Hand-over after the visit to the machine-tool hire company

They rent out machine-tending cells and want a floor-mounted six-axis industrial robot arm for them. We plan on 400 a year. Hirers change every few months, program badly and drive arms into the ends of their travel.

What it must do:
- Carry 10 kg, with a reach of 1,422 mm from the first axis to the wrist centre. The load's centre of mass lies up to 100 mm ahead of the tool face and 50 mm to the side.
- Turn at least 300° about its base, and tilt the tool at least 120° each way.
- Reach at least 170°/s on the first three axes and 350°/s on the wrist axes.
- Return to a taught point within ±0.1 mm.
- Bring 24 V at 1 A, six signals and one air line to a point beyond the third axis.

What it must fit:
- Their floor plates have M16 threads on a 250 mm square, and two 8 mm pins 128 mm ahead of centre and 98 mm to each side. An arm put back on its own plate must find its old points within 0.5 mm at full reach.
- Grippers follow ISO 9409-1-50-4-M6.
- Their servo cabinets are of the 200 V class.

How it is treated:
- Two fitters set it down with a hoist and a two-leg sling. The arm may weigh 150 kg at most.
- It works in a fenced cell, in coolant mist and chips, but is not hosed down.
- After a full-speed, full-load run into the end of travel on any of the first three axes, the depot must have it working again the same day, with only small parts renewed.
- It stands unplugged for up to six months and must still know its position.
- ISO 10218-1 applies.

## Design

**What the load asks of each axis**

I start at the tool. With the tool face 100 mm from the wrist centre, the load sits 200 mm out and 50 mm aside, so its lever is 206 mm: 98 N × 0.206 m = 20 N m. The wrist's own 3 kg or so adds about 1.5 N m. J4 and J5 must each hold 22 N m, and J6 must hold 98 × 0.05 = 5 N m.

For the reach I take a 150 mm shoulder offset, a 600 mm upper arm, and a forearm 655 mm long whose axis lies 150 mm above the elbow. Stretched out, that is 150 + 600 + √(655² + 150²) = 1,422 mm. With estimated link masses, J2 holds about 450 N m, of which the load is 98 × 1.47 = 144. J3 holds about 165 N m.

| Axis | Holds, N m | Rated / peak, N m | Motor × ratio, N m |
|---|---|---|---|
| J1 | acceleration only | 490 / 1,200 | 6 × 118.2 = 709 |
| J2 | 450 | 580 / 1,500 | 6 × 121 = 726 |
| J3 | 165 | 240 / 600 | 2.4 × 126 = 302 |
| J4 | 22 | 35 / 98 | 0.95 × 80 = 76 |
| J5 | 22 | 24 / 51 | 0.48 × 80 = 38 |
| J6 | 5 | 11 / 23 | 0.48 × 50 = 24 |

J5 has the least margin. The first three axes get cycloidal reducers, which bear shock well, and the wrist axes get strain wave units, which are light. The motors are bought complete with brake and absolute encoder.

**Where the arm and its cables go**

An upper arm on the centre plane, between two shoulder cheeks, would be stiffer, but the forearm could not fold past it. I put the arm on the right, with its inner face 62 mm off centre, and keep the elbow and forearm on the centre plane. J3 then swings 260°. The price is twist in the arm, so its inner wall is 10 mm at the root and 7 mm further up.

A J1 motor on its own axis would save a gear pair, but would push the harness outside a joint that turns 340°. I stand the motor beside the axis, with 22 and 80 teeth driving a hollow 32.5:1 reducer. The harness goes up a pipe of 42 mm bore. It is clamped 60 and 470 mm above the floor and only twists between: 170° over 0.394 m free is 430° a metre.

J2 and J3 have solid reducers, so there the harness hangs in outside loops, in a 36 mm sleeve. A depot can see them and reach them. At the elbow, four sockets divide the arm harness from the wrist harness, and the tool's signals and air come out beside them.

**Keeping the wrist narrow**

A J5 motor on the J5 axis would stand its whole 96 mm length outside the fork. Instead both 40 mm motors lie across the forearm, 159 mm behind the axis, and drive by toothed belts under side covers. The fork is then 134 mm wide over its covers. The upper motor drives J5. The lower one drives a cross shaft on the J5 axis and a mitre pair to J6. J6 therefore turns with J5, and the controller must correct for that. Scoops in the fork clear the tool flange, which gives ±140° of tilt.

**Something that bends, so that nothing dear breaks**

At 210°/s the stretched, loaded arm has about 60 kg m² about J1: 60 × 3.67² / 2 = 400 J. I estimate 250 J for J2 and 100 J for J3. A polyurethane sleeve takes some 14 J, so rubber alone would pass the blow to the castings. Each of these axes therefore has a soft metal piece:
- J1: an S355 pin with a 20 mm neck hangs under the turret and meets a steel block on the base at ±171°.
- J2: an aluminium cup at each end folds at about 18 kN; over 23 mm that is 410 J.
- J3: the buffer sits on an S235 pin whose neck stands free in a recess, so that it bends before the elbow's lugs break.

A set screw frees the J1 pin, one screw holds each cup, and a jack screw pushes out the J3 pin.

**Joints, castings and sheet**

The J2 carrier has twelve M10 screws on a 92 mm circle. At 30 kN each and a friction of 0.12 they hold 12 × 30,000 × 0.12 × 0.046 = 1,990 N m, against a peak of 1,500. Eight M10 on 124 mm hold 1,790 N m at J1, against 1,200. Pilots centre the J2, J3 and J5 reducers. Their dowels stand in radial slots, so they carry torque without fighting the pilot.

The base is grey iron, because its weight is never swung. The turret, upper arm, elbow, forearm and wrist are A356 in T6, to keep the arm under the hoist's limit. At 400 a year I choose sand casting: it allows the cored hollows that these links need, and a design change costs only a pattern. It asks for about 1.5° of draft and 3 mm of stock on machined faces. The forearm tube is 94 mm outside and 82 inside, so even J3's whole peak gives 600,000 / 34,300 = 17 MPa in it.

Brackets, trays and harness supports are laser cut and bent steel. The turret cover is formed ABS. Shafts, pipes and flanges are turned from C45. The spur gears are 16MnCr5, hobbed and case hardened. I don't grind their flanks, so they need backlash for what hardening moves.

**Building and servicing it**

The arm goes together from the floor up: J1 reducer, turret, J2 reducer, upper arm, elbow, J4. The wrist harness is threaded through the J4 pipe before the forearm slides over it. The arm harness goes in through the window in the base, and the connector panel closes only once it is plugged in, on slack cable, so that it can be drawn out again. Belts are tensioned by motor plates that slide 2.5 mm each way. Milled notches mark the zeros of J1, J2, J4 and J5 and a 60° position of J3, and a 4 mm pin sets J6.

**Check against the brief**

- Reach: met, 1,422 mm.
- Load: to be tested. Every axis holds the offset 10 kg within its rated torque, with link masses estimated (J5 by under a tenth, so the wrist must be weighed), but the tilt ratings of all the reducers' bearings except J4's are still to be confirmed with their makers. J4's unit bears 580 N m, against an estimated 400 at J3's peak.
- Travel: met, 340° at the base and ±140° of tilt.
- Speed: met, with at least 190°/s on J1 to J3 and 400°/s on the wrist. J1 needs 35 × 118.2 = 4,140 rpm of its motor's 4,500.
- Repeatability: to be tested. The J1 gear pair alone has 0.2 mm of play at 80 mm radius; through 32.5:1 that is ±0.055 mm at full reach. If the whole arm fails, the flanks must be ground and the play cut.
- Tool supply: met, with eight cores and a 4 mm hose to the elbow.
- Floor plate: met by calculation. The 8.02 mm holes, 196 mm apart, allow about ±0.17 mm at full reach to the rear, where the pins are farthest away. With so little play the holes' spacing also needs a close tolerance, or one hole a slot, so that both pins enter. Tool flange: met, with four M6 on 50 mm. J6's zero pin needs a rim 80 mm across where the standard has 63, and a rim of that width up to the face would take only grippers that centre in the recess. Its front 8 mm are therefore turned down to 63 mm, so that those which centre on the outside fit too. Cabinet: met for its 200 V; that it reads the encoders is to be tested.
- Mass: met, 130 kg of 150. Lifting: missed. The centre of mass should hang about 18 mm below the line between the two eye rings, which is little, so the lifting pose must be fixed. Before release the eyes must also stand higher, so that the arm can't roll over onto the fitters, but come off after the lift, as the folded forearm passes close over the front one. Still to be worked out are a pose that keeps the forearm out of the slings, the height of the eyes over the centre of mass in that pose, and seats on the turret that bear the bending from the slanted slings. A trial lift just off the floor must then prove them. The model doesn't have these higher, removable eyes.
- Mist and chips: to be tested. Lip seals, O-rings and gaskets close the joints, the gear rooms and the wrist.
- End-of-travel crash and same-day repair: to be tested. First the drives must be counted: pushing at peak through the whole stroke, J1's adds 1,200 × 0.03 / 0.14 = 257 J to its 400, and the pin takes about 500; J2's adds 300 to its 250, and a cup takes 410. The cabinet must cut them sooner, or pin and cups must grow. What the J3 pin takes and what shock reaches the wrist's reducers are still to be worked out. The J3 pin is the slowest to change, since the cable cover comes off and the harness is laid aside.
- Six months unplugged: met by calculation, with fresh cells. Four C cells of about 8 Ah, in series, at under 1 mA last some 11 months.
- ISO 10218-1: to be tested with the cabinet. It asks for a means to narrow J1's travel, which the model lacks: adjustable stops must be added, or the cabinet must bring safety-rated axis limits.

Two weak spots stay open. At the far end of J3 the elbow loop flexes at an estimated 41 mm radius, where 56 is usual, so it is the first place to inspect; the loop must be laid wider, or the cables' makers confirm its life. J4, J5 and J6 have no mechanical stops and rely on the controller's limits, which must be shown to hold against a bad program, or stops be added.

design.py (build123d, millimetres) builds the pieces and their assembly, and ends with product, the parts list, where each made piece names the folder of its shop programs. Its other words: bodies: what moves as one, the first standing still; joins: how the copies of a body hold; joints: a tree, each at 0 in the pose drawn; flexible: thin and springy; stops: copies that meet at the end of a range; couples: gears, screws, belts and cables; order: each copy with the way it comes from, and how far; show: about six seconds of the product at work; stands: false if it is held, hung or bolted down; mounted: what a wall, door or bench holds; yearly: how many are made in a year; spec: the ratings, loads, sizes and flows of such a product; drives: what moves each axis; tools: tool points with their payload; unit: two parts of one bought reducer or screw; harnesses: wires and cables with their ends, holds and runs, cut to length; tolerances: datums, sizes and fits that matter, by piece. Part 1 of 4:

FILE: design.py
"""Six-axis industrial robot arm, 10 kg payload, 1,422 mm reach, with a forked wrist."""

import math
from functools import cache
from typing import NamedTuple

from build123d import *


# ---------------------------------------------------------------- axes and pose
SHOULDER_X, SHOULDER_Z = 150, 450
UPPER_ARM = 600
ELBOW_RISE = 150
FOREARM = 655
FLANGE_OUT = 100
LEAN, DIP, ROLL, TILT = -38, 15.5, -4, 84  # upper arm from upright, forearm below level, J4, J5
J1_RANGE, J2_RANGE, J3_RANGE = (-170, 170), (-90, 160), (-180, 80)
J2_OVERRUN, J3_OVERRUN = 1, 1  # from the ends of the ranges to their stops

FLOOR = Location()
UPPER = Pos(SHOULDER_X, 0, SHOULDER_Z) * Rot(0, LEAN, 0)
ELBOW = UPPER * Pos(0, 0, UPPER_ARM) * Rot(0, DIP - LEAN, 0)
FORE = ELBOW * Pos(0, 0, ELBOW_RISE) * Rot(ROLL, 0, 0)
WRIST = FORE * Pos(FOREARM, 0, 0) * Rot(0, TILT, 0)

# ---------------------------------------------------------------- house sizes
DRAFT = 1.5
STOCK = 3  # on cast faces that are machined
BLEND = 3  # in the inside corners of castings
LEAD = 0.5  # lead-in chamfer
EDGE_BREAK = 0.4  # round the machined faces of castings that are too large to tumble
LOW_STEP = 0.6  # a turned step that is no higher is a taper
FIT = 0.04  # play of a pilot, off the shaft
TIGHT = 0.04  # interference of a press fit
PIN_TIGHT, SLIP = 0.03, 0.02  # holes are reamed under size where a dowel stays, and over size in the piece that comes off it
DOWEL_FLOAT = 0.5  # a pilot centres each reducer, so its dowels stand in radial slots, free by so much each way, and take only torque
ARM_POSITION, WRIST_POSITION = 0.06, 0.02  # true position of those dowels, which keeps them in line with the pilot
RING_TIGHT, RING_PLAY = {8: 0.004, 60: 0.008}, {19: 0.01, 75: 0.015, 78: 0.015}  # bearings: inner rings are pressed on k5, outer rings slide in H7
GAP = 0.4  # between the fixed and the turning parts of a unit
SQUEEZE = 0.8  # share of its height that an O-ring or gasket keeps
TIE_NOTCH = 8  # wide enough for a 7.6 mm cable tie
# Cap screws are grade 12.9. All screws go in with thread locker, which also seals those that reach grease: J1 carrier, J4 motor and J5 output.
PITCH = {3: 0.5, 4: 0.7, 5: 0.8, 6: 1, 8: 1.25, 10: 1.5}
CLEAR = {3: 3.4, 4: 4.5, 5: 5.5, 6: 6.6, 8: 9, 10: 11}
SINK = {3: 6, 4: 8, 5: 10, 6: 11, 8: 14, 10: 17}
CAP_HEAD = {3: (5.5, 3, 2.5), 4: (7, 4, 3), 5: (8.5, 5, 4), 6: (10, 6, 5), 8: (13, 8, 6), 10: (16, 10, 8)}  # ISO 4762: across, high, key
BUTTON_HEAD = {3: (5.7, 1.65, 2), 4: (7.6, 2.2, 2.5), 5: (9.5, 2.75, 3), 6: (10.5, 3.3, 4)}  # ISO 7380


# ---------------------------------------------------------------- work planes, named for the side of the link that they face
def top(z, x=0, y=0):
    return Plane((x, y, z), (1, 0, 0), (0, 0, 1))


def under(z, x=0, y=0):
    return Plane((x, y, z), (1, 0, 0), (0, 0, -1))


def right(y, x=0, z=0):
    return Plane((x, y, z), (1, 0, 0), (0, -1, 0))


def left(y, x=0, z=0):
    return Plane((x, y, z), (1, 0, 0), (0, 1, 0))


def front(x, y=0, z=0):
    return Plane((x, y, z), (0, 1, 0), (1, 0, 0))


def rear(x, y=0, z=0):
    return Plane((x, y, z), (0, -1, 0), (-1, 0, 0))


def swung(plane, angle):
    """The plane, turned about its normal."""
    return Plane(plane.location * Rot(0, 0, angle))


def polar(r, angle):
    return r * math.cos(math.radians(angle)), r * math.sin(math.radians(angle))


def ring(circle, count, start=0):
    return [polar(circle / 2, start + 360 * k / count) for k in range(count)]


def grid(w, h):
    return [(-w / 2, -h / 2), (w / 2, -h / 2), (w / 2, h / 2), (-w / 2, h / 2)]


def box(x0, x1, y0, y1, r):
    return [(x0, y0, r), (x1, y0, r), (x1, y1, r), (x0, y1, r)]


def square(w, r):
    return box(-w / 2, w / 2, -w / 2, w / 2, r)


def both(half):
    """Corners or spots above the x axis, with their mirror images below it."""
    return [(x, -y, *rest) for x, y, *rest in half] + [c for c in half[::-1] if c[1]]


def notched(middle, wide, waist, tie, tip):
    """Corners round the end of a tongue that points along y, with a notch in each side in which a cable tie sits."""
    side = [(wide / 2, tie - TIE_NOTCH / 2, 1), (waist / 2, tie - TIE_NOTCH / 2, 1), (waist / 2, tie + TIE_NOTCH / 2, 1), (wide / 2, tie + TIE_NOTCH / 2, 1), (wide / 2, *tip)]
    return [(middle + x, y, r) for x, y, r in side] + [(middle - x, y, r) for x, y, r in side[::-1]]


def turn(corners, quarters):
    """The corners, turned anticlockwise about the origin."""
    return turn([(-y, x, r) for x, y, r in corners], quarters - 1) if quarters else corners


MIDDLE = [(0, 0)]
ON_END = (Align.CENTER, Align.CENTER, Align.MIN)


# ---------------------------------------------------------------- kinds of feature
class Seat(NamedTuple):
    """A bored seat under its mouth; cored: the diameter that is open before."""
    plane: Plane
    d: float
    depth: float
    cored: float = 0
    lead: float = LEAD


class Pad(NamedTuple):
    """A round face, machined down to the plane."""
    plane: Plane
    d: float
    cored: float = 0
    high: float = STOCK


class Undercut(NamedTuple):
    """The far side of a flange, faced in to a diameter."""
    plane: Plane
    d: float
    wide: float


class Flat(NamedTuple):
    """A face or pocket, machined down to the plane."""
    plane: Plane
    corners: list
    high: float = STOCK


class Groove(NamedTuple):
    """One pass of a cutter along the plane's x axis: a keyseat or channel, or without a width the 90 degree notch of a zero mark."""
    plane: Plane
    start: float
    stop: float
    depth: float = 1.5
    width: float = 0


class Holes(NamedTuple):
    """Drilled holes; with a pitch they are tapped to depth and drilled to drilled."""
    plane: Plane
    spots: list
    d: float
    depth: float
    pitch: float = 0
    drilled: float = 0
    sink: tuple = ()
    reamed: bool = False


class Screws(NamedTuple):
    """A screwed joint: the plane is the face of the tapped piece, grip what lies under the heads."""
    plane: Plane
    spots: list
    m: int
    length: int
    grip: float
    button: bool = False

    def tapped(self, plane=None):
        depth = math.ceil(self.length - self.grip + 2 * PITCH[self.m])
        return Holes(plane or self.plane, self.spots, self.m, depth, PITCH[self.m], depth + 2 * PITCH[self.m])

    def clear(self, plane=None, sunk=0):
        return Holes((plane or self.plane).offset(self.grip + sunk), self.spots, CLEAR[self.m], self.grip + sunk + 0.5, sink=(SINK[self.m], sunk) if sunk else ())


class Turned(NamedTuple):
    """A round piece along z: outside and inside as (diameter, z where it ends); cone: the length of a lip seal's lead-in at its top, or if negative at its bottom; steps as low as taper are tapers."""
    outer: list
    inner: list = ()
    start: float = 0
    edge: float = LEAD
    cone: float = 0
    taper: float = LOW_STEP


class Flange(NamedTuple):
    """A flange on the edge a to b of a sheet. Its corners, holes and lips are measured along that edge and out from the bend; a lip's angle counts the other way round."""
    a: tuple
    b: tuple
    angle: float
    corners: list
    holes: list = ()
    lips: list = ()


class Sheet(NamedTuple):
    """A sheet on a plane; holes are (x, y, diameter), windows lists of corners."""
    plane: Plane
    t: float
    corners: list
    holes: list = ()
    flanges: list = ()
    windows: list = ()


class Clip(NamedTuple):
    """A rubber-lined P-clip, with legs so long that the screw head clears the loop: it stands on z = 0, the bundle runs along y, and its screw and the legs' end lie on the x axis."""
    d: int
    screw: float
    end: float
    run: float
    arc: int
    band: int = 12
    t: float = 0.8
    liner: float = 1.5
    m: int = 5

    @property
    def rise(self):
        return self.d / 2 + self.liner + self.t

    def screws(self, plane):
        return Screws(plane, [(self.screw, 0)], self.m, 8, 2 * self.t + 0.2, True)


class Motor(NamedTuple):
    """A servo motor: flange face on z = 0, shaft up; sockets (kind, distance behind the flange, offset) on its +x side."""
    rating: str
    frame: float
    stator: float
    brake: float
    length: float
    flange: float
    pilot: float
    circle: float
    m: int
    shaft: float
    shoulder: float
    tip: float
    key: float
    sockets: tuple
    grams: int


class Cycloid(NamedTuple):
    """A cycloidal reducer: the case's seat on z = 0, the carrier's face at z = out."""
    rating: str
    d: float
    flange: float
    spigot: float
    depth: float
    carrier: float
    out: float
    sleeve: float
    face_ring: float
    play: float = FIT


# ---------------------------------------------------------------- bought drives
# Frames, pilots and ratings are those of stock sizes; motor lengths, shaft ends and the reducers' bolt circles and dowel slots are as built to a robot maker's order
MOTOR_130 = Motor("200 V 2.5 kW 6 N m at 4000 rpm, 4500 rpm at most", 130, 92, 130, 160, 12, 110, 145, 8, 19, 22, 41.5, 6, (("M23 6", 116, -27), ("M12 8", 145, 12)), 8600)
J1_MOTOR = MOTOR_130._replace(sockets=(("M23 6", 116, 27), MOTOR_130.sockets[1]))  # its power socket is on the other hand, clear of the harness on the J1 axis
MOTOR_90 = Motor("200 V 750 W 2.4 N m at 3000 rpm, 5000 rpm at most", 90, 82, 114, 140, 9, 80, 100, 6, 14, 16, 35.5, 5, (("M17 7", 98, 0), ("M12 8", 127, 0)), 4100)
MOTOR_60 = Motor("200 V 300 W 0.95 N m at 3000 rpm, 6000 rpm at most", 60, 43, 66, 82, 6, 50, 70, 5, 11, 10, 21.5, 4, (("M12 power 6", 54, 0), ("M8 6", 74, 0)), 1300)
MOTOR_40 = Motor("200 V 150 W 0.48 N m at 3000 rpm, 6000 rpm at most", 40, 52, 78, 96, 5, 30, 46, 4, 8, 8.7, 20.5, 3, (("Micro-Fit 2x3", 34, 0), ("JST GH 6", 57, 0)), 700)
PILOT_HIGH = 3
SOCKETS = {"M23 6": (28, 28, 3), "M17 7": (21, 21, 5), "M12 8": (15, 15, 9), "M12 power 6": (18, 18, 9), "M8 6": (11, 11, 7), "Micro-Fit 2x3": (12, 9, 6), "JST GH 6": (11, 6, 3)}  # wide, thick, high
J1_GEAR = Cycloid("hollow, size 50, 32.5 to 1, 490 N m", 222, 47, 180, 12, 150, 54, 90, 140, 0.1)  # the spigot leads the turret onto the centre gear's bearing, which centres it
J2_GEAR = Cycloid("size 60, 121 to 1, 600 N m", 183, 14, 151, 26, 125, 31, 36, 110)
J3_GEAR = Cycloid("size 25, 126 to 1, 245 N m", 133, 12, 110, 24, 94, 26, 28, 80)
INPUT_BACK, INPUT_SHORT = 31, 6  # the input gears of J2 and J3 start so far behind the case's seat, and end so far short of the carrier's face
J4_PILOT, J4_FLANGE, J4_FACE, J4_FACE_RING, J4_SHAFT, J4_SHAFT_END, J5_PILOT, J5_SPIGOT, J6_PILOT = 115, 147, 97, 52, 44, 54, 66, 16, 46
J1_SEAL, PIPE_SEAL, J4_SEAL, J5_SEAL, CROSS_SEAL = (48, 62, 8), (30, 40, 7), (120, 140, 7), (65, 72, 4), (10, 16, 4)  # shaft, bore, width
J4_CASE = Turned([(J4_PILOT - FIT, 0), (J4_FLANGE - FIT, 11), (J4_PILOT, 20)], [(J4_SHAFT + 2 * GAP, 2), (J4_FACE + 2 * GAP, 20)], -32.5)
J4_OUTPUT = Turned([(J4_FACE - FIT, 25)], [(J4_SHAFT + 2 * GAP, 25)], 2 + GAP)
J4_INPUT = Turned([(J4_SHAFT_END - FIT, J4_CASE.start - GAP), (J4_SHAFT, 24)], [(36, 24)], -39.5)
J5_CASE = Turned([(84, 4), (J5_PILOT - FIT, 14), (J5_SEAL[0], 22)], [(10 + 2 * GAP, 4), (46, 11), (50 + 2 * GAP, 22)])
J5_OUTPUT = Turned([(50 - FIT, 25), (J5_SPIGOT - FIT / 2, 31)], start=11 + GAP)
J5_INPUT = Turned([(8, -0.7), (10, 4 + GAP), (45, 11)], start=-12.5)
J6_CASE = Turned([(28, -12), (J6_PILOT - FIT, 0), (62, 14), (47, 19)], [(10 + 2 * GAP, -6), (40 + 2 * GAP, 19)], -35)
J6_OUTPUT = Turned([(40 - FIT, 22)], start=6 + GAP)
J6_INPUT = Turned([(8, -37), (10, -6 + GAP), (39, 6)], start=-50)
KEY, KEY_LENGTH, KEYSEAT_DEPTH = 3, 10, 1.8  # DIN 6885 A; the size that servo motors have on their 8 mm shafts
BELT_PITCH, BELT_TEETH, BELT_W, PULLEY_TEETH, PULLEY_W = 3, 131, 9, 24, 12.3  # HTD 3M
BELT_SPAN = (BELT_TEETH - PULLEY_TEETH) * BELT_PITCH / 2
MITRE_MODULE, MITRE_TEETH, MITRE_BACK, MITRE_SCREW = 1.25, 20, 23, 19
MITRE_SHIM, PULLEY_SHIM = (8, 14, 1), (8, 14, 1.7)  # DIN 988; chosen to set the mesh and take up the cross shaft's end play
LOCK_WASHER, PLAIN_WASHER, RUBBER_WASHER, LUG_T = (4.1, 7, 1.2), (4.3, 9, 0.8), (4.3, 10, 2), 0.8  # bore, outside, thickness; ring lug
J1_BEARING, J5_BEARING, SMALL_BEARING = (60, 78, 10), (60, 75, 7), (8, 19, 6)
J2_DOWEL, J3_DOWEL, J5_DOWEL, STOP_PIN = (10, 30, 18), (8, 24, 14), (5, 14, 7), (20, 70, 48)  # ISO 8734: diameter, length, length pressed in
BUFFER_D, BUFFER_GRIP, STOP_GAP = 32, 0.6, 3  # the sleeve is stretched over its pin; lugs clear the other link by the gap
STOP_OUT = STOP_PIN[1] - STOP_PIN[2]
BUFFER = (STOP_PIN[0] - BUFFER_GRIP, BUFFER_D, STOP_OUT - 1)
LOW_CLIP, WRIST_CLIP = Clip(20, 18.5, 24.5, 8, 299), Clip(14, 15, 21, 6.5, 292)
HIGH_CLIP, LOOP_CLIP = Clip(28, 23.5, 31, 10, 304, 15, 1, 1.8, 6), Clip(35, 27, 34.5, 11.4, 308, 15, 1, 1.8, 6)
SLEEVE_D, TONGUE_HEAD, TONGUE_WAIST = 36, 28, 20  # the loops' sleeve, and the tongues that it is tied to


def lip(a, b, angle, long):
    """The end of a tongue, bent away so that the harness rolls on the bend and meets no cut edge."""
    wide = math.dist(a, b)
    return Flange(a, b, angle, [(0, 0, 0), (wide, 0, 0), (wide, long, 6), (0, long, 6)])


def journal(bearing):
    return bearing[0] + RING_TIGHT[bearing[0]]


def housing(bearing):
    return bearing[1] + RING_PLAY[bearing[1]]


def pin_holes(plane, spots, pin):
    return Holes(plane, spots, pin[0] - PIN_TIGHT, pin[2] + 1, drilled=pin[2] + 3, reamed=True)


def dowel_slots(plane, holes):
    """The slots in a reducer's face that take the dowels pressed into these holes."""
    return [Groove(swung(plane, math.degrees(math.atan2(y, x))), math.hypot(x, y) - DOWEL_FLOAT, math.hypot(x, y) + DOWEL_FLOAT, holes.depth, holes.d + PIN_TIGHT + SLIP) for x, y in holes.spots]


def keyseat(z):
    """The seat of a key in an 8 mm shaft along z."""
    half = (KEY_LENGTH - KEY) / 2
    return Groove(swung(front(MOTOR_40.shaft / 2, 0, z), 90), -half, half, KEYSEAT_DEPTH, KEY)


def port(plane, drilled, tapped=10):
    """A grease port for a DIN 906 M8x1 plug."""
    return Holes(plane, MIDDLE, 8, tapped, 1, drilled)


def ring_size(pilot):
    """Bore and cord of the O-ring round a pilot."""
    return pilot, 1.5 if pilot < 112 else 2


def gland(plane, pilot):
    """The room for that O-ring."""
    cord = ring_size(pilot)[1]
    return Seat(plane, pilot + 3 * cord - 0.5, SQUEEZE * cord, lead=0)


def sealed_seat(plane, d, depth):
    """A bored seat with an O-ring at its mouth."""
    mouth = gland(plane, d)
    return [mouth, Seat(plane.offset(-mouth.depth), d, depth - mouth.depth)]


# ---------------------------------------------------------------- base
FOOT, FOOT_T, FOOT_BOLTS = 283, 22, 250  # for four M16 floor bolts
BASE_TOP = 225
BASE_WALL, DECK_T = 10, 24
BASE_ROWS = [(FOOT_T - 4, 274, 92), (80, 261, 116), (150, 253, 124), (BASE_TOP, 248, 123)]  # height, width, corner radius
BASE_MOUTH = (278, 86)
PANEL_X, PANEL_Z, PANEL_T = -152, 106, 4
PANEL_BOX_W, PANEL_BOX_TOP, PANEL_WINDOW = 176, 196, 132
FOAM_T, FOAM_ROOM = 5, 3.2  # closed-cell sheet, free and squeezed
PANEL_REBATE = square(146, 20)
J1_STOP_R, J1_MARK_ANGLE = 140, 171  # a soft steel pin under the turret meets the anvil of a block behind the reducer
J1_PIN_NECK, J1_PIN_SHANK, J1_PIN_OUT, J1_PIN_IN = 20, 25, 55, 55  # the neck bends at under 19 kN and takes 500 J in 30 mm; the pin is then renewed
J1_SEAT, PIPE_PILOT, PIPE_BORE = 275, 50, 42
DECK = J1_SEAT - J1_GEAR.out
STOP_BLOCK, ANVIL_W, ANVIL_H = (40, 80, 55), 24, 25  # bright flat bar, let in between two shoulders of the base
STOP_BLOCK_AT = top(J1_SEAT - STOP_GAP - STOP_BLOCK[2], -135)
STOP_BLOCK_STEP = top(J1_SEAT - STOP_GAP - ANVIL_H)
STOP_BLOCK_SCREWS = Screws(STOP_BLOCK_AT, both([(-3, 26)]), 10, 40, 19)
STOP_BLOCK_CUTS = [  # a wall is left standing, which carries J1's zero mark up to the turret's
    *[Flat(STOP_BLOCK_STEP, box(x0, x1, *sorted((side * y, side * 55)), 10), ANVIL_H) for x0, x1, y in ((-170, -122, ANVIL_W / 2), (-135, -100, 24)) for side in (1, -1)],
    STOP_BLOCK_SCREWS.clear(sunk=11), Groove(swung(top(J1_SEAT - STOP_GAP), J1_MARK_ANGLE), 112, 129)]
J1_STOP = 180 - math.degrees(math.asin((ANVIL_W + J1_PIN_NECK) / 2 / J1_STOP_R))
DRAIN = Groove(swung(top(DECK), 112.5), 44, 61, 13, 10)  # J1's grease leaves under the reducer, between two carrier screws
DRAIN_PORT = port(Plane(DRAIN.plane.location * front(124, 0, -9).location), 64)
PANEL_FACE = PANEL_X - PANEL_T
POWER_AT, BATTERY_AT = rear(PANEL_FACE, -41, PANEL_Z), rear(PANEL_FACE, 30, 142)
TOOL_IN_AT, AIR_IN_AT = rear(PANEL_FACE, -4, 99), rear(PANEL_FACE, -4, 76)
POWER_CUTOUT, BATTERY_W, BATTERY_DEEP, CELL = (35, 82), 56, 52, (26, 50)  # size 16 B bulkhead housing; IEC R14 cells
HOOD_TOP, HOOD_END, POWER_GLAND, SIGNAL_GLAND = 90, 121, (-18, 36), (22, 24)  # place and spanner size: M32 for the 21 mm power cable, M20 for the signal cable
PIPE_SCREWS = Screws(top(DECK), ring(64, 4, 45), 4, 12, 5)
J1_CARRIER_SCREWS = Screws(top(DECK), ring(124, 8), 10, 70, 54)
PANEL_SCREWS = Screws(rear(PANEL_X, 0, PANEL_Z), grid(148, 146), 5, 12, PANEL_T)
POWER_SCREWS = Screws(POWER_AT, grid(32, 103), 4, 8, 4)
BATTERY_SCREWS = Screws(BATTERY_AT, [(-33.5, 0), (33.5, 0)], 4, 12, 8)
BATTERY_CASE_SCREWS = Screws(BATTERY_AT, [(-33.5, 15), (33.5, -15)], 3, 8, 4, True)
EARTH_BAR, EARTH_WAY_D, EARTH_PITCH = (78, 7, 10), 4, 6.5  # long, thick, high
EARTH_WAYS = [EARTH_PITCH * k for k in range(-4, 5)]
EARTH_SCREWS = Screws(front(PANEL_X, 20, 49), [(-34.5, 0), (34.5, 0)], 4, 16, EARTH_BAR[2] + LOCK_WASHER[2])  # they hold the bar on a bare patch of the panel
BASE_EARTH_SCREW = Screws(rear(PANEL_X + 14, -54, 50), MIDDLE, 4, 8, LUG_T + LOCK_WASHER[2])  # on a lug in the corner of the window
SHELF_Z, SHELF_T = 108, 4
SHELF_X = PANEL_X + 2 * SHELF_T
SHELF_SCREWS = Screws(rear(PANEL_X, 40, 94), [(-14, 0), (14, 0)], 4, 8, PANEL_T, True)
BOARD, BOARD_T, BOARD_HOLE, STANDOFF = (84, 48), 1.6, 3.2, 8
ENCODER_HEADERS = [-7 + 8 * k for k in range(6)]
ENCODER_NETS = ["+5V", "GND", "VBAT", "SCREEN", "DATA{}_P", "DATA{}_N"]
LINK_NETS = ["+5V", "GND", "SENSE", "SCREEN", *[net.format(k + 1) for k in range(6) for net in ENCODER_NETS[4:]]]
BOARD_AT = under(SHELF_Z - STANDOFF, -92, 40)
BOARD_SCREWS = Screws(BOARD_AT, grid(75, 39), 3, 6, BOARD_T)
SHELF_TIE_X, SHELF_TIE_Y, SHELF_TIE_Z = -28, 35, 56  # from here a slack loop leads to the harness stay, so that the panel draws out until the shelf is clear of the base
LOW_CLIP_Z, HIGH_CLIP_Z = 60, 470  # between these clips the harness stands on the J1 axis and only twists, 430 degrees a metre at most
LOW_CLIP_AT, HIGH_CLIP_AT = swung(rear(LOW_CLIP.rise, 0, LOW_CLIP_Z), 180), rear(HIGH_CLIP.rise, 0, HIGH_CLIP_Z)
LOW_CLIP_SCREW, HIGH_CLIP_SCREW = LOW_CLIP.screws(LOW_CLIP_AT), HIGH_CLIP.screws(HIGH_CLIP_AT)
BRACKET_T, STAY_Z, STAY_TIE_X, STAY_TIE_Y = 4, 10, -10, 42
STAY_BEND = LOW_CLIP.rise - BRACKET_T
STAY_SCREWS = Screws(under(STAY_Z, -138, -31), both([(0, 11)]), 5, 12, BRACKET_T, True)  # in a recess of the rear sill
BASE_CUTS = [
    Flat(under(0), box(PANEL_X - 14, FOOT / 2 + 6, -FOOT / 2 - 6, FOOT / 2 + 6, 10)),
    Seat(top(BASE_TOP), J1_GEAR.carrier, BASE_TOP - DECK),
    *sealed_seat(top(DECK), PIPE_PILOT, DECK_T - 3),
    PIPE_SCREWS.tapped(),
    J1_CARRIER_SCREWS.tapped()._replace(depth=24, drilled=27),
    DRAIN,
    Flat(STOP_BLOCK_AT, box(-35, 28, -STOP_BLOCK[1] / 2 - GAP, STOP_BLOCK[1] / 2 + GAP, 8), BASE_TOP - STOP_BLOCK_AT.origin.Z),
    STOP_BLOCK_SCREWS.tapped(),
    Holes(under(0), both([(128, 98)]), 8 + SLIP, 12, drilled=14, reamed=True),  # for pins in the floor plate, by which a robot is set back in its place
    Flat(STAY_SCREWS.plane, box(-10, 24, -22, 22, 8), STAY_Z),
    STAY_SCREWS.tapped(),
]
BASE_JIG = [PANEL_SCREWS.tapped(), BASE_EARTH_SCREW.tapped(), DRAIN_PORT]
FOOT_HOLES = Holes(top(FOOT_T), grid(FOOT_BOLTS, FOOT_BOLTS), 18, FOOT_T + 1, sink=(36, 2))
PANEL = Sheet(
    rear(PANEL_X), PANEL_T, box(-82, 82, PANEL_Z - 81, PANEL_Z + 81, 6),
    holes=[(x - s.plane.origin.Y, y + s.plane.origin.Z, CLEAR[s.m]) for s in (PANEL_SCREWS, SHELF_SCREWS) for x, y in s.spots]
    + [(-at.origin.Y, at.origin.Z, d) for at, d in ((TOOL_IN_AT, 12.4), (AIR_IN_AT, 12.4))],
    windows=[[(x - at.origin.Y, y + at.origin.Z, 2) for x, y in grid(w + 0.6, h + 0.6)] for at, (w, h) in ((POWER_AT, POWER_CUTOUT), (BATTERY_AT, (BATTERY_W, BATTERY_W)))])
PANEL_TAPS = [POWER_SCREWS.tapped(), BATTERY_SCREWS.tapped(), BATTERY_CASE_SCREWS.tapped(), EARTH_SCREWS.tapped()]
PANEL_GASKET = Sheet(top(-FOAM_T / 2), FOAM_T, square(145, 20), windows=[square(PANEL_WINDOW + 1, 12)])
SHELF_DROP = SHELF_Z - SHELF_T - SHELF_TIE_Z
SHELF = Sheet(  # carries the board, and the harness on a tongue with an eye for the tie
    top(SHELF_Z), SHELF_T, [(SHELF_X, 16, 0), (-44, 16, 4), (SHELF_TIE_X + 9, 24, 4), (SHELF_TIE_X + 9, SHELF_TIE_Y + 6, 0), (SHELF_TIE_X - 9, SHELF_TIE_Y + 6, 0), (SHELF_TIE_X - 9, SHELF_TIE_Y + 1, 2),
                            (-44, SHELF_TIE_Y + 1, 2), (-44, 64, 6), (SHELF_X, 64, 0)],
    flanges=[Flange((SHELF_X, 64), (SHELF_X, 16), -90, [(0, 0, 0), (48, 0, 0), (48, 18, 3), (0, 18, 3)]),
             Flange((SHELF_TIE_X + 9, SHELF_TIE_Y + 6), (SHELF_TIE_X - 9, SHELF_TIE_Y + 6), -90, [(0, 0, 0), (18, 0, 0), (18, SHELF_DROP + 8, 3), (0, SHELF_DROP + 8, 3)], [(9, SHELF_DROP - 10, 9)])])
STAY_RISE = LOW_CLIP_Z - STAY_Z - BRACKET_T
HARNESS_STAY = Sheet(  # carries the lower clip, and a notched tongue that keeps the slack loop off the floor
    top(STAY_Z - BRACKET_T), BRACKET_T, [(-146, -50, 7), (STAY_BEND, -50, 0), (STAY_BEND, -12, 0), (STAY_TIE_X + TONGUE_HEAD / 2, -12, 2),
                                         *notched(STAY_TIE_X, TONGUE_HEAD, TONGUE_WAIST, STAY_TIE_Y, (STAY_TIE_Y + 14, 4)), (STAY_TIE_X - TONGUE_HEAD / 2, -12, 6), (-146, -12, 7)],
    [(STAY_SCREWS.plane.origin.X, STAY_SCREWS.plane.origin.Y + y, CLEAR[5]) for _, y in STAY_SCREWS.spots],
    [Flange((STAY_BEND, -50), (STAY_BEND, -12), 90, [(0, 0, 0), (38, 0, 0), (38, 12, 4), (77, STAY_RISE - 10, 4), (77, STAY_RISE + 7, 4), (34, STAY_RISE + 7, 6), (0, 12, 6)])])
SHELF_TAPS = [SHELF_SCREWS.tapped(), BOARD_SCREWS.tapped(BOARD_AT.offset(-STANDOFF))]
J1_PIPE = Turned([(PIPE_PILOT - FIT, 0), (76, 5), (J1_SEAL[0], 111)], [(PIPE_BORE, 111)], -22, cone=5)

# ---------------------------------------------------------------- turret
PLATE_D, PLATE_TOP, GEAR_ROOM_TOP = 236, 330, 309
J1_MODULE, CENTRE_TEETH, J1_PINION_TEETH, J1_MOTOR_ANGLE = 2, 80, 22, 103.5
BACKLASH = 0.05  # of the module, off each gear: room for what the quench moves, as the flanks are not ground
J1_MOTOR_XY = polar(J1_MODULE * (CENTRE_TEETH + J1_PINION_TEETH) / 2, J1_MOTOR_ANGLE)
J1_MOTOR_AT = Plane((*J1_MOTOR_XY, PLATE_TOP), (0, -1, 0), (0, 0, -1))
SLEEVE_TOP = 291
CENTRE_GEAR = Turned([(J1_MODULE * (CENTRE_TEETH + 2), 15), (64, GEAR_ROOM_TOP - SLEEVE_TOP), (journal(J1_BEARING), 28)], [(J1_GEAR.sleeve, 0), (50, 28)], -2)
J1_PINION = Turned([(J1_MODULE * (J1_PINION_TEETH + 2), 20)], [(MOTOR_130.shaft, 20)])
J2_FACE, J2_MOTOR_Y, HEAD_BACK, HEAD_TOP = -35, 18, 50, 548
HEAD = [(50, 290, 6), (105, 290, 30), (190, 335, 60), (250, 390, 50), (250, HEAD_TOP, 45), (50, HEAD_TOP, 60)]
MOTOR_POCKET = [(79, 345, 14), (165, 345, 30), (221, 380, 18), (221, 521, 20), (79, 521, 20)]
MOTOR_TABLE = box(J1_MOTOR_XY[0] - 70, 44, J1_SEAT - STOCK - 2.5, PLATE_TOP + STOCK + 2.5, 6)
TAIL = box(-140, -80, 284, 326, 8)
HORN_X, HORN_Y, HORN_W, HORN_TOP = -139, 10, 32, 440  # lifts the rear eye until the line between the eyes passes over the centre of mass
CHIN_X, CHIN_Z, CHIN_W = J1_STOP_R + 24, 305, 60  # holds the J1 stop pin
CHIN = box(100, CHIN_X, CHIN_Z - STOCK - 1, 330, 3)
J1_PIN = Turned([(J1_PIN_NECK, 0), (J1_PIN_SHANK - FIT, J1_PIN_IN)], start=-J1_PIN_OUT, edge=1, taper=(J1_PIN_SHANK - J1_PIN_NECK) / 2)
J1_PIN_HOLE = Holes(under(CHIN_Z), [(J1_STOP_R, 0)], J1_PIN_SHANK, J1_PIN_IN + 1, drilled=J1_PIN_IN + 3, reamed=True)
J1_PIN_SCREW, J1_PIN_SCREW_RISE = (6, 12), 12  # a set screw stands in a notch of the shank, so that the pin can't drop out
J1_PIN_NOTCH = Groove(front(J1_PIN_SHANK / 2, 0, J1_PIN_SCREW_RISE), -8, 8, 1.5, 10)
J1_PIN_TAP = Holes(front(CHIN_X, 0, CHIN_Z + J1_PIN_SCREW_RISE), MIDDLE, J1_PIN_SCREW[0], 14, PITCH[J1_PIN_SCREW[0]], 16)
ARM_IN = -62
LUG_Y = ARM_IN + STOP_GAP
J2_STOP_R, J2_STOP_ANGLE, J2_MARK_ANGLE = 115, 105, 250  # the buffer's place on the arm
CRUSH_D, CRUSH_BORE, CRUSH_LENGTH, CRUSH_FLOOR = 22, 18.8, 50, 4  # at each end of J2 the buffer meets a cup, which folds at 18 kN (25 at first) and takes 400 J in 23 mm; it is then renewed
CRUSH_CAP_T, CRUSH_Y, J2_LUG_W = 5, -48, 31
CRUSH_CUP = Turned([(CRUSH_D, CRUSH_LENGTH)], [(CLEAR[8], CRUSH_LENGTH)], edge=0.2)
CRUSH_HOLLOW = Seat(top(CRUSH_LENGTH), CRUSH_BORE, CRUSH_LENGTH - CRUSH_FLOOR, lead=0.2)
CRUSH_CAP = Turned([(CRUSH_BORE + TIGHT, 0), (CRUSH_D, CRUSH_CAP_T)], start=-4, edge=0.2)


def crush_seat(end, way):
    """Where a cup stands on the turret's lug: z points at the buffer as it comes past this end of J2, x away from the axis."""
    angle = J2_STOP_ANGLE - end + way * (J2_OVERRUN + math.degrees(math.asin(BUFFER_D / 2 / J2_STOP_R)))
    spoke = swung(right(CRUSH_Y, SHOULDER_X, SHOULDER_Z), angle)
    return Plane(spoke.from_local_coords((J2_STOP_R, way * (CRUSH_LENGTH + CRUSH_CAP_T), 0)), spoke.x_dir, spoke.y_dir * -way)


def lug_corner(seat, across, ahead, r):
    corner = seat.from_local_coords((across, 0, ahead))
    return corner.X, corner.Z, r


CRUSH_SEATS = REAR_SEAT, FRONT_SEAT = [crush_seat(end, way) for end, way in zip(J2_RANGE, (1, -1))]
J2_LUG = [*[lug_corner(REAR_SEAT, side * J2_LUG_W / 2, STOCK + 1, 4) for side in (-1, 1)], (62, 318, 4), (112, 292, 4),
          *[lug_corner(FRONT_SEAT, side * J2_LUG_W / 2, STOCK + 1, 4) for side in (1, -1)], (120, 360, 20)]
J2_LUG_POCKET = (116, 335, 26)  # x, z, diameter: thins the casting between the seats
CRUSH_FACES = [Flat(right(J2_FACE), [lug_corner(seat, *corner) for corner in box(-26, 26, 0, 24, 10)][::way], J2_FACE - LUG_Y) for seat, way in zip(CRUSH_SEATS, (-1, 1))]
REAR_CUP_SCREW, FRONT_CUP_SCREW = (Screws(seat, MIDDLE, 8, 16, CRUSH_FLOOR) for seat in CRUSH_SEATS)
J2_MOTOR_AT = Plane((SHOULDER_X, J2_MOTOR_Y, SHOULDER_Z), (-1, 0, 0), (0, -1, 0))
EYES_AT = [top(HEAD_TOP - 2, 195), top(HORN_TOP - 2, HORN_X, HORN_Y)]  # both rings lie in the plane of the slings
COVER_RIM, COVER_SHORT_RIM, COVER_OUT, COVER_T, COVER_DRAFT, COVER_EDGE = 53, 91, 185, 2.3, 3, 18
COVER = [(-100, 335, 30), (190, 335, 60), (250, 390, 50), (250, HEAD_TOP, 40), (-100, HEAD_TOP, 30)]
ROOF = Plane(Pos(0, COVER_RIM, HEAD_TOP - COVER_T) * Rot(-COVER_DRAFT, 0, 0))  # underside of the cover's roof
BRACKET_BEND = (HEAD_BACK - COVER_RIM + 2 * BRACKET_T * (1 + math.sin(math.radians(COVER_DRAFT)))) / math.cos(math.radians(COVER_DRAFT))
CENTRE_GEAR_SCREWS = Screws(top(SLEEVE_TOP), ring(77, 6), 5, 16, 9)
CENTRE_GEAR_HOLES = [CENTRE_GEAR_SCREWS.clear(top(0), 6)]
J1_CASE_SCREWS = Screws(top(J1_SEAT), [polar(102, a) for a in (50, *range(145, 314, 28))], 8, 60, 45)
J1_MOTOR_SCREWS = Screws(top(PLATE_TOP, *J1_MOTOR_XY), ring(MOTOR_130.circle, 4, 45), 8, 25, MOTOR_130.flange)
J2_CASE_SCREWS = Screws(right(J2_FACE, SHOULDER_X, SHOULDER_Z), ring(168, 12, 15), 8, 30, J2_GEAR.flange)
J2_MOTOR_SCREWS = Screws(left(J2_MOTOR_Y, SHOULDER_X, SHOULDER_Z), J1_MOTOR_SCREWS.spots, 8, 25, MOTOR_130.flange)
BRACKET_SCREWS = Screws(left(HEAD_BACK, SHOULDER_X, 529), [(-45, 0), (45, 0)], 5, 12, BRACKET_T)
COVER_SCREWS = Screws(ROOF, [(-30, 48), (183, 48)], 4, 8, COVER_T + 0.85 * RUBBER_WASHER[2], True)  # the washers take up the scatter of the formed wall
POST_T, POST_REAR, POST_Y, POST_W, POST_END_Y, LOOP_DIP = 5, -53, -62, 26, 36, 12
LOOP_CLIP_AT = swung(rear(POST_REAR, -47, 363), 90 - LOOP_DIP)
LOOP_CLIP_SCREW = LOOP_CLIP.screws(LOOP_CLIP_AT)
TIE_POST_SCREWS = Screws(top(PLATE_TOP), [(x, POST_Y + POST_W / 2) for x in (-27, -1)], 5, 14, POST_T)
GUIDE_T, GUIDE_BORE, GUIDE_POCKET = 10, 38, 54  # lines the pipe and turns with the harness
GUIDE_SCREWS = Screws(top(PLATE_TOP), ring(86, 2, 150), 4, 20, GUIDE_T)
SEAL_HALF = [[(r, 0.3, 0), (r, r, r - 0.7), (-r, r, r - 0.4)] for r in (GUIDE_POCKET / 2 + 1.6, LOW_CLIP.d / 2)]  # outside and bore, from the slit half way round
CABLE_SEAL = Sheet(top(0), FOAM_T, [*SEAL_HALF[0], *[(x, -y, r) for x, y, r in (*SEAL_HALF[0][::-1], *SEAL_HALF[1])], *SEAL_HALF[1][::-1]])  # a slit ring, sprung round the bundle, which turns in it
J2_DRAIN_ASIDE = 10  # the drain passes beside a screw of the J2 motor
J2_DRAIN_AT = Plane(swung(right(0, SHOULDER_X, SHOULDER_Z), -47.5).location * front(112, -J2_DRAIN_ASIDE).location)
TURRET_PORTS = [port(top(PLATE_TOP, -78, -2), 24), port(top(PLATE_TOP, 22, -74), 24), port(J2_DRAIN_AT, 60)]
TURRET_CUTS = [
    Flat(under(J1_SEAT), box(-125, 125, -180, 125, 10), STOCK + 6),
    Seat(under(J1_SEAT), J1_GEAR.spigot, 14, 160),
    Seat(under(J1_SEAT + 14), 170, GEAR_ROOM_TOP - J1_SEAT - 14, 156, 0),
    Pad(under(GEAR_ROOM_TOP), 170),
    Seat(under(GEAR_ROOM_TOP), housing(J1_BEARING), J1_BEARING[2] + GAP),
    Seat(under(GEAR_ROOM_TOP + J1_BEARING[2] + GAP), 73, 1 - GAP, lead=0),
    Seat(under(GEAR_ROOM_TOP + J1_BEARING[2] + 1), 50, 18, lead=0),
    Flat(under(CHIN_Z), box(J1_STOP_R - 17, CHIN_X + 12, -CHIN_W / 2 - 12, CHIN_W / 2 + 12, 10), 10),
    J1_PIN_HOLE,
    Groove(swung(under(J1_SEAT), -J1_MARK_ANGLE), 113.5, 121),  # zero marks of J1 and J2
    Groove(swung(right(LUG_Y, SHOULDER_X, SHOULDER_Z), J2_MARK_ANGLE), 96, 112),
    *CRUSH_FACES,
    Pad(J2_CASE_SCREWS.plane, 190, 130),
    Seat(J2_CASE_SCREWS.plane, J2_GEAR.spigot, J2_GEAR.depth + 2, 96),
    Seat(right(J2_FACE + J2_GEAR.depth + 2, SHOULDER_X, SHOULDER_Z), MOTOR_130.pilot, 29, 96),
    J2_CASE_SCREWS.tapped(),
    Flat(J2_MOTOR_SCREWS.plane, square(134, 18)),
    Flat(BRACKET_SCREWS.plane, box(-66, 66, -22, 24, 10), 2),
    J2_MOTOR_SCREWS.tapped(),
    BRACKET_SCREWS.tapped(),
    Flat(top(PLATE_TOP), box(-103, 30, -130, 182, 10), STOCK + 3),
    Flat(top(PLATE_TOP), box(-119, -92, -90, 90, 5.5), STOCK + 3),
    Flat(top(PLATE_TOP), box(18, 44.5, -130, 182, 5.5), STOCK + 3),
    Seat(top(PLATE_TOP), J1_SEAL[1], J1_SEAL[2], 50),
    Seat(J1_MOTOR_SCREWS.plane, MOTOR_130.pilot, PILOT_HIGH + 1),
    Seat(J1_MOTOR_SCREWS.plane.offset(-PILOT_HIGH - 1), 54, 46, lead=0),
    J1_MOTOR_SCREWS.tapped()._replace(depth=15, drilled=17),
    TIE_POST_SCREWS.tapped(),
    GUIDE_SCREWS.tapped(),
    *[Holes(eye.offset(2), MIDDLE, 10, 22, PITCH[10], 25, (26, 2)) for eye in EYES_AT],
]
TURRET_JIG = [*TURRET_PORTS, J1_PIN_TAP, REAR_CUP_SCREW.tapped(), FRONT_CUP_SCREW.tapped()]
J1_CASE_HOLES = J1_CASE_SCREWS.clear(sunk=16)
PLATE_CORNER = Flat(top(PLATE_TOP), box(20, 110, -130, -70, 10), STOCK + 3)
COVER_BRACKET = Sheet(
    ROOF.offset(-BRACKET_T), BRACKET_T, [(-66, 39, 0), (46, 39, 0), (46, 45, 2), (56, 45, 4), (92, 14, 4), (92, BRACKET_BEND, 0), (208, BRACKET_BEND, 0), (208, 60, 20), (120, 95, 20), (-66, 80, 8)],
    flanges=[Flange((92, BRACKET_BEND), (208, BRACKET_BEND), -90 - COVER_DRAFT, [(0, 0, 0), (116, 0, 0), (116, 17, 3), (0, 17, 3)]),
             Flange((-66, 39), (46, 39), -55, [(0, 0, 0), (112, 0, 0), (112, 54, 8), (84, 68, 8), (-18, 68, 8), (-18, 24, 8), (0, 12, 4)])])  # the slanted flange shields the J1 encoder
COVER_BRACKET_TAPS = [COVER_SCREWS.tapped(), BRACKET_SCREWS.clear()._replace(d=6)]
COVER_CUTS = [*[Flat(right(COVER_SHORT_RIM), corners, COVER_SHORT_RIM - COVER_RIM) for corners in (box(-108, 56, 322, 560, 10), box(40, 78, 320, 352, 10))],
              Flat(right(169), box(-112, 55, 324, 364, 10), 169 - COVER_SHORT_RIM)]  # clears the J1 motor's table
COVER_HOLES = [COVER_SCREWS.clear()._replace(d=5)]
POST_FOOT, POST_BENDS = PLATE_TOP + 2 * POST_T, (POST_REAR + 2 * POST_T, HIGH_CLIP.rise - POST_T)
POST_BEAM, POST_REACH = HIGH_CLIP_Z - POST_FOOT, POST_END_Y - POST_Y
TIE_POST = Sheet(  # its tall leg carries the upper clip on the J1 axis, its short leg the clip of the J2 loop
    TIE_POST_SCREWS.plane, POST_T, box(*POST_BENDS, POST_Y, POST_Y + POST_W, 0), [(x, y, CLEAR[5]) for x, y in TIE_POST_SCREWS.spots],
    [Flange((POST_BENDS[0], POST_Y + POST_W), (POST_BENDS[0], POST_Y), 90, [(0, 0, 0), (POST_W, 0, 0), (POST_W, 57, 6), (0, 57, 6)]),
     Flange((POST_BENDS[1], POST_Y), (POST_BENDS[1], POST_Y + POST_W), 90,
            [(0, 0, 0), (POST_W, 0, 0), (POST_W, 14, 6), (54, 38, 6), (54, POST_BEAM - 10, 6), (POST_REACH, POST_BEAM - 10, 6),
             (POST_REACH, POST_BEAM + 8, 6), (27, POST_BEAM + 8, 6), (25, 62, 10), (0, 30, 10)])])
TIE_POST_TAPS = [HIGH_CLIP_SCREW.tapped(), LOOP_CLIP_SCREW.tapped()]

# ---------------------------------------------------------------- upper arm, in its own frame: J2 at the origin, z toward J3
ARM_PARTING, ARM_WALL, ARM_EDGE = -100, 7, 8
ARM_WAIST, HUB_OUT, ARM_OUT, KNUCKLE_OUT = -75, -122, -163, -147
ARM_SEAT = J2_FACE - J2_GEAR.out
ARM_FACE = [(-94, -94, 93.5), (94, -94, 93.5), (94, 58, 90), (26, 195, 120), (30, 510, 120), (58, 570, 50), (58, 658, 57.5), (-58, 658, 57.5), (-56, 190, 200), (-94, 40, 90)]
ARM_SIDE = [(HUB_OUT, -130, 2), (ARM_IN, -130, 2), (ARM_IN, 115, 60), (ARM_WAIST, 175, 60), (ARM_WAIST, 480, 60), (ARM_IN, 530, 60), (ARM_IN, 700, 2),
            (KNUCKLE_OUT, 700, 2), (KNUCKLE_OUT, 550, 80), (ARM_OUT, 480, 80), (ARM_OUT, 185, 100), (HUB_OUT, 40, 120)]
ARM_ROOT_WALL = 10  # the inner wall carries the arm into the J2 carrier, so it is thicker from under that seat to past the first core plug
ARM_ROOM_SIDE = [(-115, -130, 2), (ARM_SEAT - ARM_ROOT_WALL, -130, 2), (ARM_SEAT - ARM_ROOT_WALL, 115, 60), (ARM_WAIST - ARM_ROOT_WALL, 175, 60), (ARM_WAIST - ARM_ROOT_WALL, 280, 60),
                 (ARM_WAIST - ARM_WALL, 340, 60), (ARM_WAIST - ARM_WALL, 700, 2), (-115, 700, 2)]
ARM_ROOM_LOBE = [(17, 95, 4), (63, 95, 4), (29, 166, 4), (17, 166, 4)]  # hollows the thick place beside the channel
CHANNEL_X, CHANNEL_W, CHANNEL_FLOOR = -15, 48, -123
CHANNEL_SIDE = [(-200, 20, 2), (CHANNEL_FLOOR, 20, 2), (CHANNEL_FLOOR, 450, 100), (-152, 565, 10), (-200, 565, 2)]
HUB_RIB = [(50, 30, 10), (99, 62, 10), (84, 108, 14), (20, 160, 10)]
KNUCKLE_BOSS_D, KNUCKLE_BOSS_H, KNUCKLE_BOSS_Z = 68, 4, UPPER_ARM + 12
J3_STOP_R, J3_STOP_ANGLE, J3_LUG, J3_MARK_POSE = 85, 260, (72, 93, 29), 60  # the buffer's place on the arm; the elbow's lugs: from, to, wide; J3's marks meet at this angle of the joint, the others at zero
J3_PIN_SHANK, J3_PIN_IN = 25, 60  # J3's buffer sits on a soft steel pin, whose neck bends before a lug breaks; the pin is then renewed
J3_PIN_AT = Plane(left(ARM_IN, 0, UPPER_ARM).location * Pos(polar(J3_STOP_R, -J3_STOP_ANGLE)))
J3_PIN_ROOM = Seat(J3_PIN_AT, 30, 20, lead=0)  # the neck stands free in it
J3_PIN = Turned([(J3_PIN_SHANK + TIGHT, -J3_PIN_ROOM.depth), (STOP_PIN[0], STOP_OUT)], start=-J3_PIN_IN, edge=1, taper=3)
J3_PIN_JACK = Holes(right(-142, J3_PIN_AT.origin.X, J3_PIN_AT.origin.Z), MIDDLE, 10, 16, PITCH[10], 19, (SINK[10], 4.5))  # a screw from the channel's floor pushes a bent pin out
BUFFER_HOLES = [pin_holes(left(ARM_IN), [polar(J2_STOP_R, -J2_STOP_ANGLE)], STOP_PIN), Holes(J3_PIN_AT, MIDDLE, J3_PIN_SHANK, J3_PIN_IN + 1, drilled=J3_PIN_IN + 3, reamed=True)]

ARM_MARKS = [Groove(swung(left(ARM_IN), -J2_MARK_ANGLE), 92, 105), Groove(swung(left(ARM_IN, 0, UPPER_ARM), J3_MARK_POSE), 72, 85)]
CORE_PLUG_D, HUB_PLUG_D, CUP_DEPTH = 36, 18, 7
CORE_HOLES = [*[left(ARM_WAIST, CHANNEL_X, z) for z in (240, 400)], *[right(CHANNEL_FLOOR, CHANNEL_X, z) for z in (150, 400)]]  # where the core's prints leave
HUB_CORE_HOLES = [right(HUB_OUT, 73, 11), left(ARM_IN, 30, -67)]
GREASE_ROOMS = [(0, 52, 51), (UPPER_ARM, 42, 74)]  # z, diameter, depth
LID_T, LID_BEND, LID_FLARE = 3, 486, 40
FOOT_TIE, LID_TIES, HEAD_TIE = 150, (170, 192, 474), 32  # up the arm; the last one up the flare
LID_Y = ARM_OUT + LID_T
J2_CIRCLE, J3_CIRCLE = ring(92, 14), ring(66, 12)  # two opposite places on each take dowels
J2_DOWEL_HOLES, J3_DOWEL_HOLES = pin_holes(left(ARM_SEAT), J2_CIRCLE[::7], J2_DOWEL), pin_holes(left(ARM_SEAT, 0, UPPER_ARM), J3_CIRCLE[::6], J3_DOWEL)
J2_CARRIER_SCREWS = Screws(J2_DOWEL_HOLES.plane, [s for s in J2_CIRCLE if s not in J2_DOWEL_HOLES.spots], 10, 70, 46)
J3_CARRIER_SCREWS = Screws(J3_DOWEL_HOLES.plane, [s for s in J3_CIRCLE if s not in J3_DOWEL_HOLES.spots], 8, 60, 41)
LID_SCREWS = Screws(right(LID_Y, CHANNEL_X, 325), grid(60, 226), 5, 12, LID_T)
ARM_EARTH_SCREW = Screws(right(CHANNEL_FLOOR, CHANNEL_X + 13, 275), MIDDLE, 4, 8, BASE_EARTH_SCREW.grip)
ARM_PORTS = [port(right(KNUCKLE_OUT - KNUCKLE_BOSS_H, 0, UPPER_ARM), 16 + KNUCKLE_BOSS_H), port(right(HUB_OUT, 73, -21), 12)]  # J3 grease, vent of the hollow
HUB_PORT = Holes(right(HUB_OUT), MIDDLE, 16, 14, 1.5, 17)  # J2 grease, for a DIN 906 M16x1.5 plug
ARM_CUTS = [
    Seat(left(ARM_IN), J2_GEAR.carrier, ARM_IN - ARM_SEAT, 44),
    Seat(left(ARM_IN, 0, UPPER_ARM), J3_GEAR.carrier, ARM_IN - ARM_SEAT, 34),
    Flat(right(LID_Y), box(-75, 55, 160, 505, 10), LID_T),
    *[Seat(plane, CORE_PLUG_D, ARM_ROOT_WALL + 2, 26) for plane in CORE_HOLES],
    *[Seat(plane, HUB_PLUG_D, CUP_DEPTH + 3) for plane in HUB_CORE_HOLES],
    J2_DOWEL_HOLES, J3_DOWEL_HOLES, J3_PIN_ROOM, *BUFFER_HOLES, *ARM_MARKS,
]
ARM_TAPS = [J2_CARRIER_SCREWS.tapped(), J3_CARRIER_SCREWS.tapped(), LID_SCREWS.tapped(), ARM_EARTH_SCREW.tapped()._replace(depth=10, drilled=12), J3_PIN_JACK]
ARM_LID = Sheet(
    right(LID_Y, CHANNEL_X), LID_T, [*turn(notched(0, TONGUE_HEAD, TONGUE_WAIST, -FOOT_TIE, (10 - FOOT_TIE, 0)), 2), (TONGUE_HEAD / 2, 159, 2), (38, 164, 8), (38, LID_BEND, 0), (-38, LID_BEND, 0), (-38, 164, 8), (-TONGUE_HEAD / 2, 159, 2)],
    [(x, y + LID_SCREWS.plane.origin.Z, CLEAR[5]) for x, y in LID_SCREWS.spots],
    [lip((-TONGUE_HEAD / 2, FOOT_TIE - 10), (TONGUE_HEAD / 2, FOOT_TIE - 10), 45, 12),
     Flange((38, LID_BEND), (-38, LID_BEND), LID_FLARE,
            [(0, 0, 0), (76, 0, 0), (76, 17, 5), (38 + TONGUE_HEAD / 2, 23, 2), *notched(38, TONGUE_HEAD, TONGUE_WAIST, HEAD_TIE, (HEAD_TIE + 11, 0)), (38 - TONGUE_HEAD / 2, 23, 2), (0, 17, 5)],
            lips=[lip((38 + TONGUE_HEAD / 2, HEAD_TIE + 11), (38 - TONGUE_HEAD / 2, HEAD_TIE + 11), -60, 12)])],
    [box(x - 2, x + 2, z - TIE_NOTCH / 2, z + TIE_NOTCH / 2, 1.5) for z in LID_TIES for x in (-TONGUE_WAIST / 2 - 2, TONGUE_WAIST / 2 + 2)])  # pairs of slots for cable ties

# ---------------------------------------------------------------- elbow, in its own frame: J3 at the origin, x along the forearm
J3_FACE, J3_MOTOR_Y, BLOCK_BACK = ARM_SEAT + J3_GEAR.out, 7, 45
ELBOW_BLOCK = [(-71, -71, 62), (71, -71, 50), (73, -5, 20), (125, 18, 8), (125, 90, 8), (66, 90, 10), (40, 71, 20), (-71, 71, 8)]
OCTAGON, J4_REAR, J4_MOTOR_X, J4_SEAT, J4_FRONT = 168, 113, 116, 176, 204
J4_ROOM = 52  # depth of the gear room behind the reducer's seat
OCTAGON_CORNERS = [(*polar(OCTAGON / 2 / math.cos(math.pi / 8), 22.5 + 45 * k), 14) for k in range(8)]
HOUSING_SIDE = [(45, 50, 3), (J4_SEAT + STOCK + 2, 50, 3), (J4_SEAT + STOCK + 2, 250, 3), (J4_REAR - 2, 250, 3), (J4_REAR - 2, 178, 20), (45, 68, 6)]
ELBOW_POCKET = [(63, 14, 8), (100, 27, 8), (100, 84, 10), (63, 64, 8)]
RECESS_W = 124
RECESS_SIDE = [(20, 90, 3), (80, 90, 20), (J4_REAR, 116, 12), (J4_REAR, 270, 3), (20, 270, 3)]
J4_MODULE, J4_TEETH, J4_PINION_TEETH, J4_MOTOR_ANGLE = 1.5, 45, 28, 112
J4_MOTOR_Y, J4_MOTOR_RISE = polar(J4_MODULE * (J4_TEETH + J4_PINION_TEETH) / 2, J4_MOTOR_ANGLE)
J4_MOTOR_Z = ELBOW_RISE + J4_MOTOR_RISE
J4_BOSS_TOP = J4_MOTOR_Z + 37
J3_MOTOR_AT = Plane((0, J3_MOTOR_Y, 0), (0, 0, 1), (0, -1, 0))
J4_MOTOR_AT = front(J4_MOTOR_X, J4_MOTOR_Y, J4_MOTOR_Z)
J4_AT = front(J4_SEAT, 0, ELBOW_RISE)
J4_WHEEL = Turned([(J4_MODULE * (J4_TEETH + 2), 2)], [(55, -6), (33, 0), (J4_SHAFT_END, 2)], -9.5)
J4_PINION = Turned([(J4_MODULE * (J4_PINION_TEETH + 2), 12)], [(MOTOR_60.shaft, 12)])
J4_OUT = J4_SEAT + J4_OUTPUT.outer[-1][1]
ROOT_X, ROOT_D, ROOT_T, ROOT_PILOT = 208, J4_SEAL[0], 8, 88
HUB_FACE, J4_PIPE_SEAT, J4_PIPE_BORE = 11, 31, 25
J4_HUB = Turned([(ROOT_D, ROOT_X - J4_OUT), (ROOT_PILOT - FIT, HUB_FACE)], [(J4_FACE, 0), (J4_PIPE_SEAT, HUB_FACE - 2), (37, HUB_FACE)], -4.5, 0.8)
J4_PIPE = Turned([(PIPE_SEAL[0], 0), (J4_PIPE_SEAT + TIGHT, HUB_FACE - 2), (35, HUB_FACE)], [(J4_PIPE_BORE, HUB_FACE)], -90, cone=-4)
PIPE_BUSH = Turned([(J4_PIPE_BORE + 2 * TIGHT, 0), (29, 4)], [(20, 4)], -10, 0.8)  # guards the cables at each end of the pipe
TRAY_X, TRAY_Z, TRAY_T, TRAY_END, TRAY_LIFT, SLEEVE_X = 122, 21, 5, 150, 20, 151
TRAY_BEND = TRAY_X + 2 * TRAY_T
LIFT_Y, LIFT_TIE, TRAY_TIE_Y, J3_TIE_X, J3_TIE_Y = -45, 15, 20, 96, 114  # where the tongue rises, and the ties
J3_CASE_SCREWS = Screws(right(J3_FACE), ring(123, 16), 5, 25, J3_GEAR.flange)
J3_MOTOR_SCREWS = Screws(left(J3_MOTOR_Y), ring(MOTOR_90.circle, 4, 45), 6, 20, MOTOR_90.flange)
J4_CASE_SCREWS = Screws(J4_AT, ring(132, 12), 5, 20, 11)
J4_WHEEL_SCREWS = Screws(rear(J4_SEAT + J4_INPUT.start, 0, ELBOW_RISE), ring(45, 6), 4, 10, 6)
J4_WHEEL_HOLES = [J4_WHEEL_SCREWS.clear(under(0))]
J4_MOTOR_SCREWS = Screws(rear(J4_MOTOR_X, J4_MOTOR_Y, J4_MOTOR_Z), ring(MOTOR_60.circle, 4, 45), 5, 14, MOTOR_60.flange)
NOSE_SCREWS = Screws(J4_AT, ring(160, 8, 22.5), 5, 30, 22)
J4_HUB_SCREWS = Screws(front(J4_OUT), ring(72, 12), 5, 12, 5.5)
TRAY_SCREWS = Screws(front(TRAY_X, 2, 46), [(-24, 0), (24, 0)], 6, 16, TRAY_T, True)
STRAP_SCREWS = Screws(left(OCTAGON / 2 - 2, 135, ELBOW_RISE), [(-12, 0), (12, 0)], 5, 12, BRACKET_T)
TOOL_OUT_AT, AIR_OUT_AT = (left(TRAY_END + 2 * TRAY_T, x, 80) for x in (105, 145))
SOCKET_PLATE_X, SOCKET_COLUMNS, SOCKET_ROWS = 68, (107, 135), {"power": (118, 16), "encoder": (145, 12)}  # where the wrist's harness parts from the arm's: J5 and J6; height and thread
STRAP_Y, TAIL_X, TAIL_Z, TAIL_TIE_X, TAIL_TIE_Z, FINGER_X, FINGER_TIE_Z = STRAP_SCREWS.plane.origin.Y, -12, 171, 94, 162, 165, 86
WRIST_CLIP_AT = swung(rear(TAIL_X, 50, ELBOW_RISE), 90)
WRIST_CLIP_SCREW = WRIST_CLIP.screws(WRIST_CLIP_AT)
J4_DRAIN_AT = Plane(swung(front(135, 0, ELBOW_RISE), -45).location * front(OCTAGON / 2).location)
ELBOW_PORTS = [port(rear(-71, -4, 0), 34), port(top(J4_BOSS_TOP, 132, J4_MOTOR_Y), 14), port(J4_DRAIN_AT, 30)]
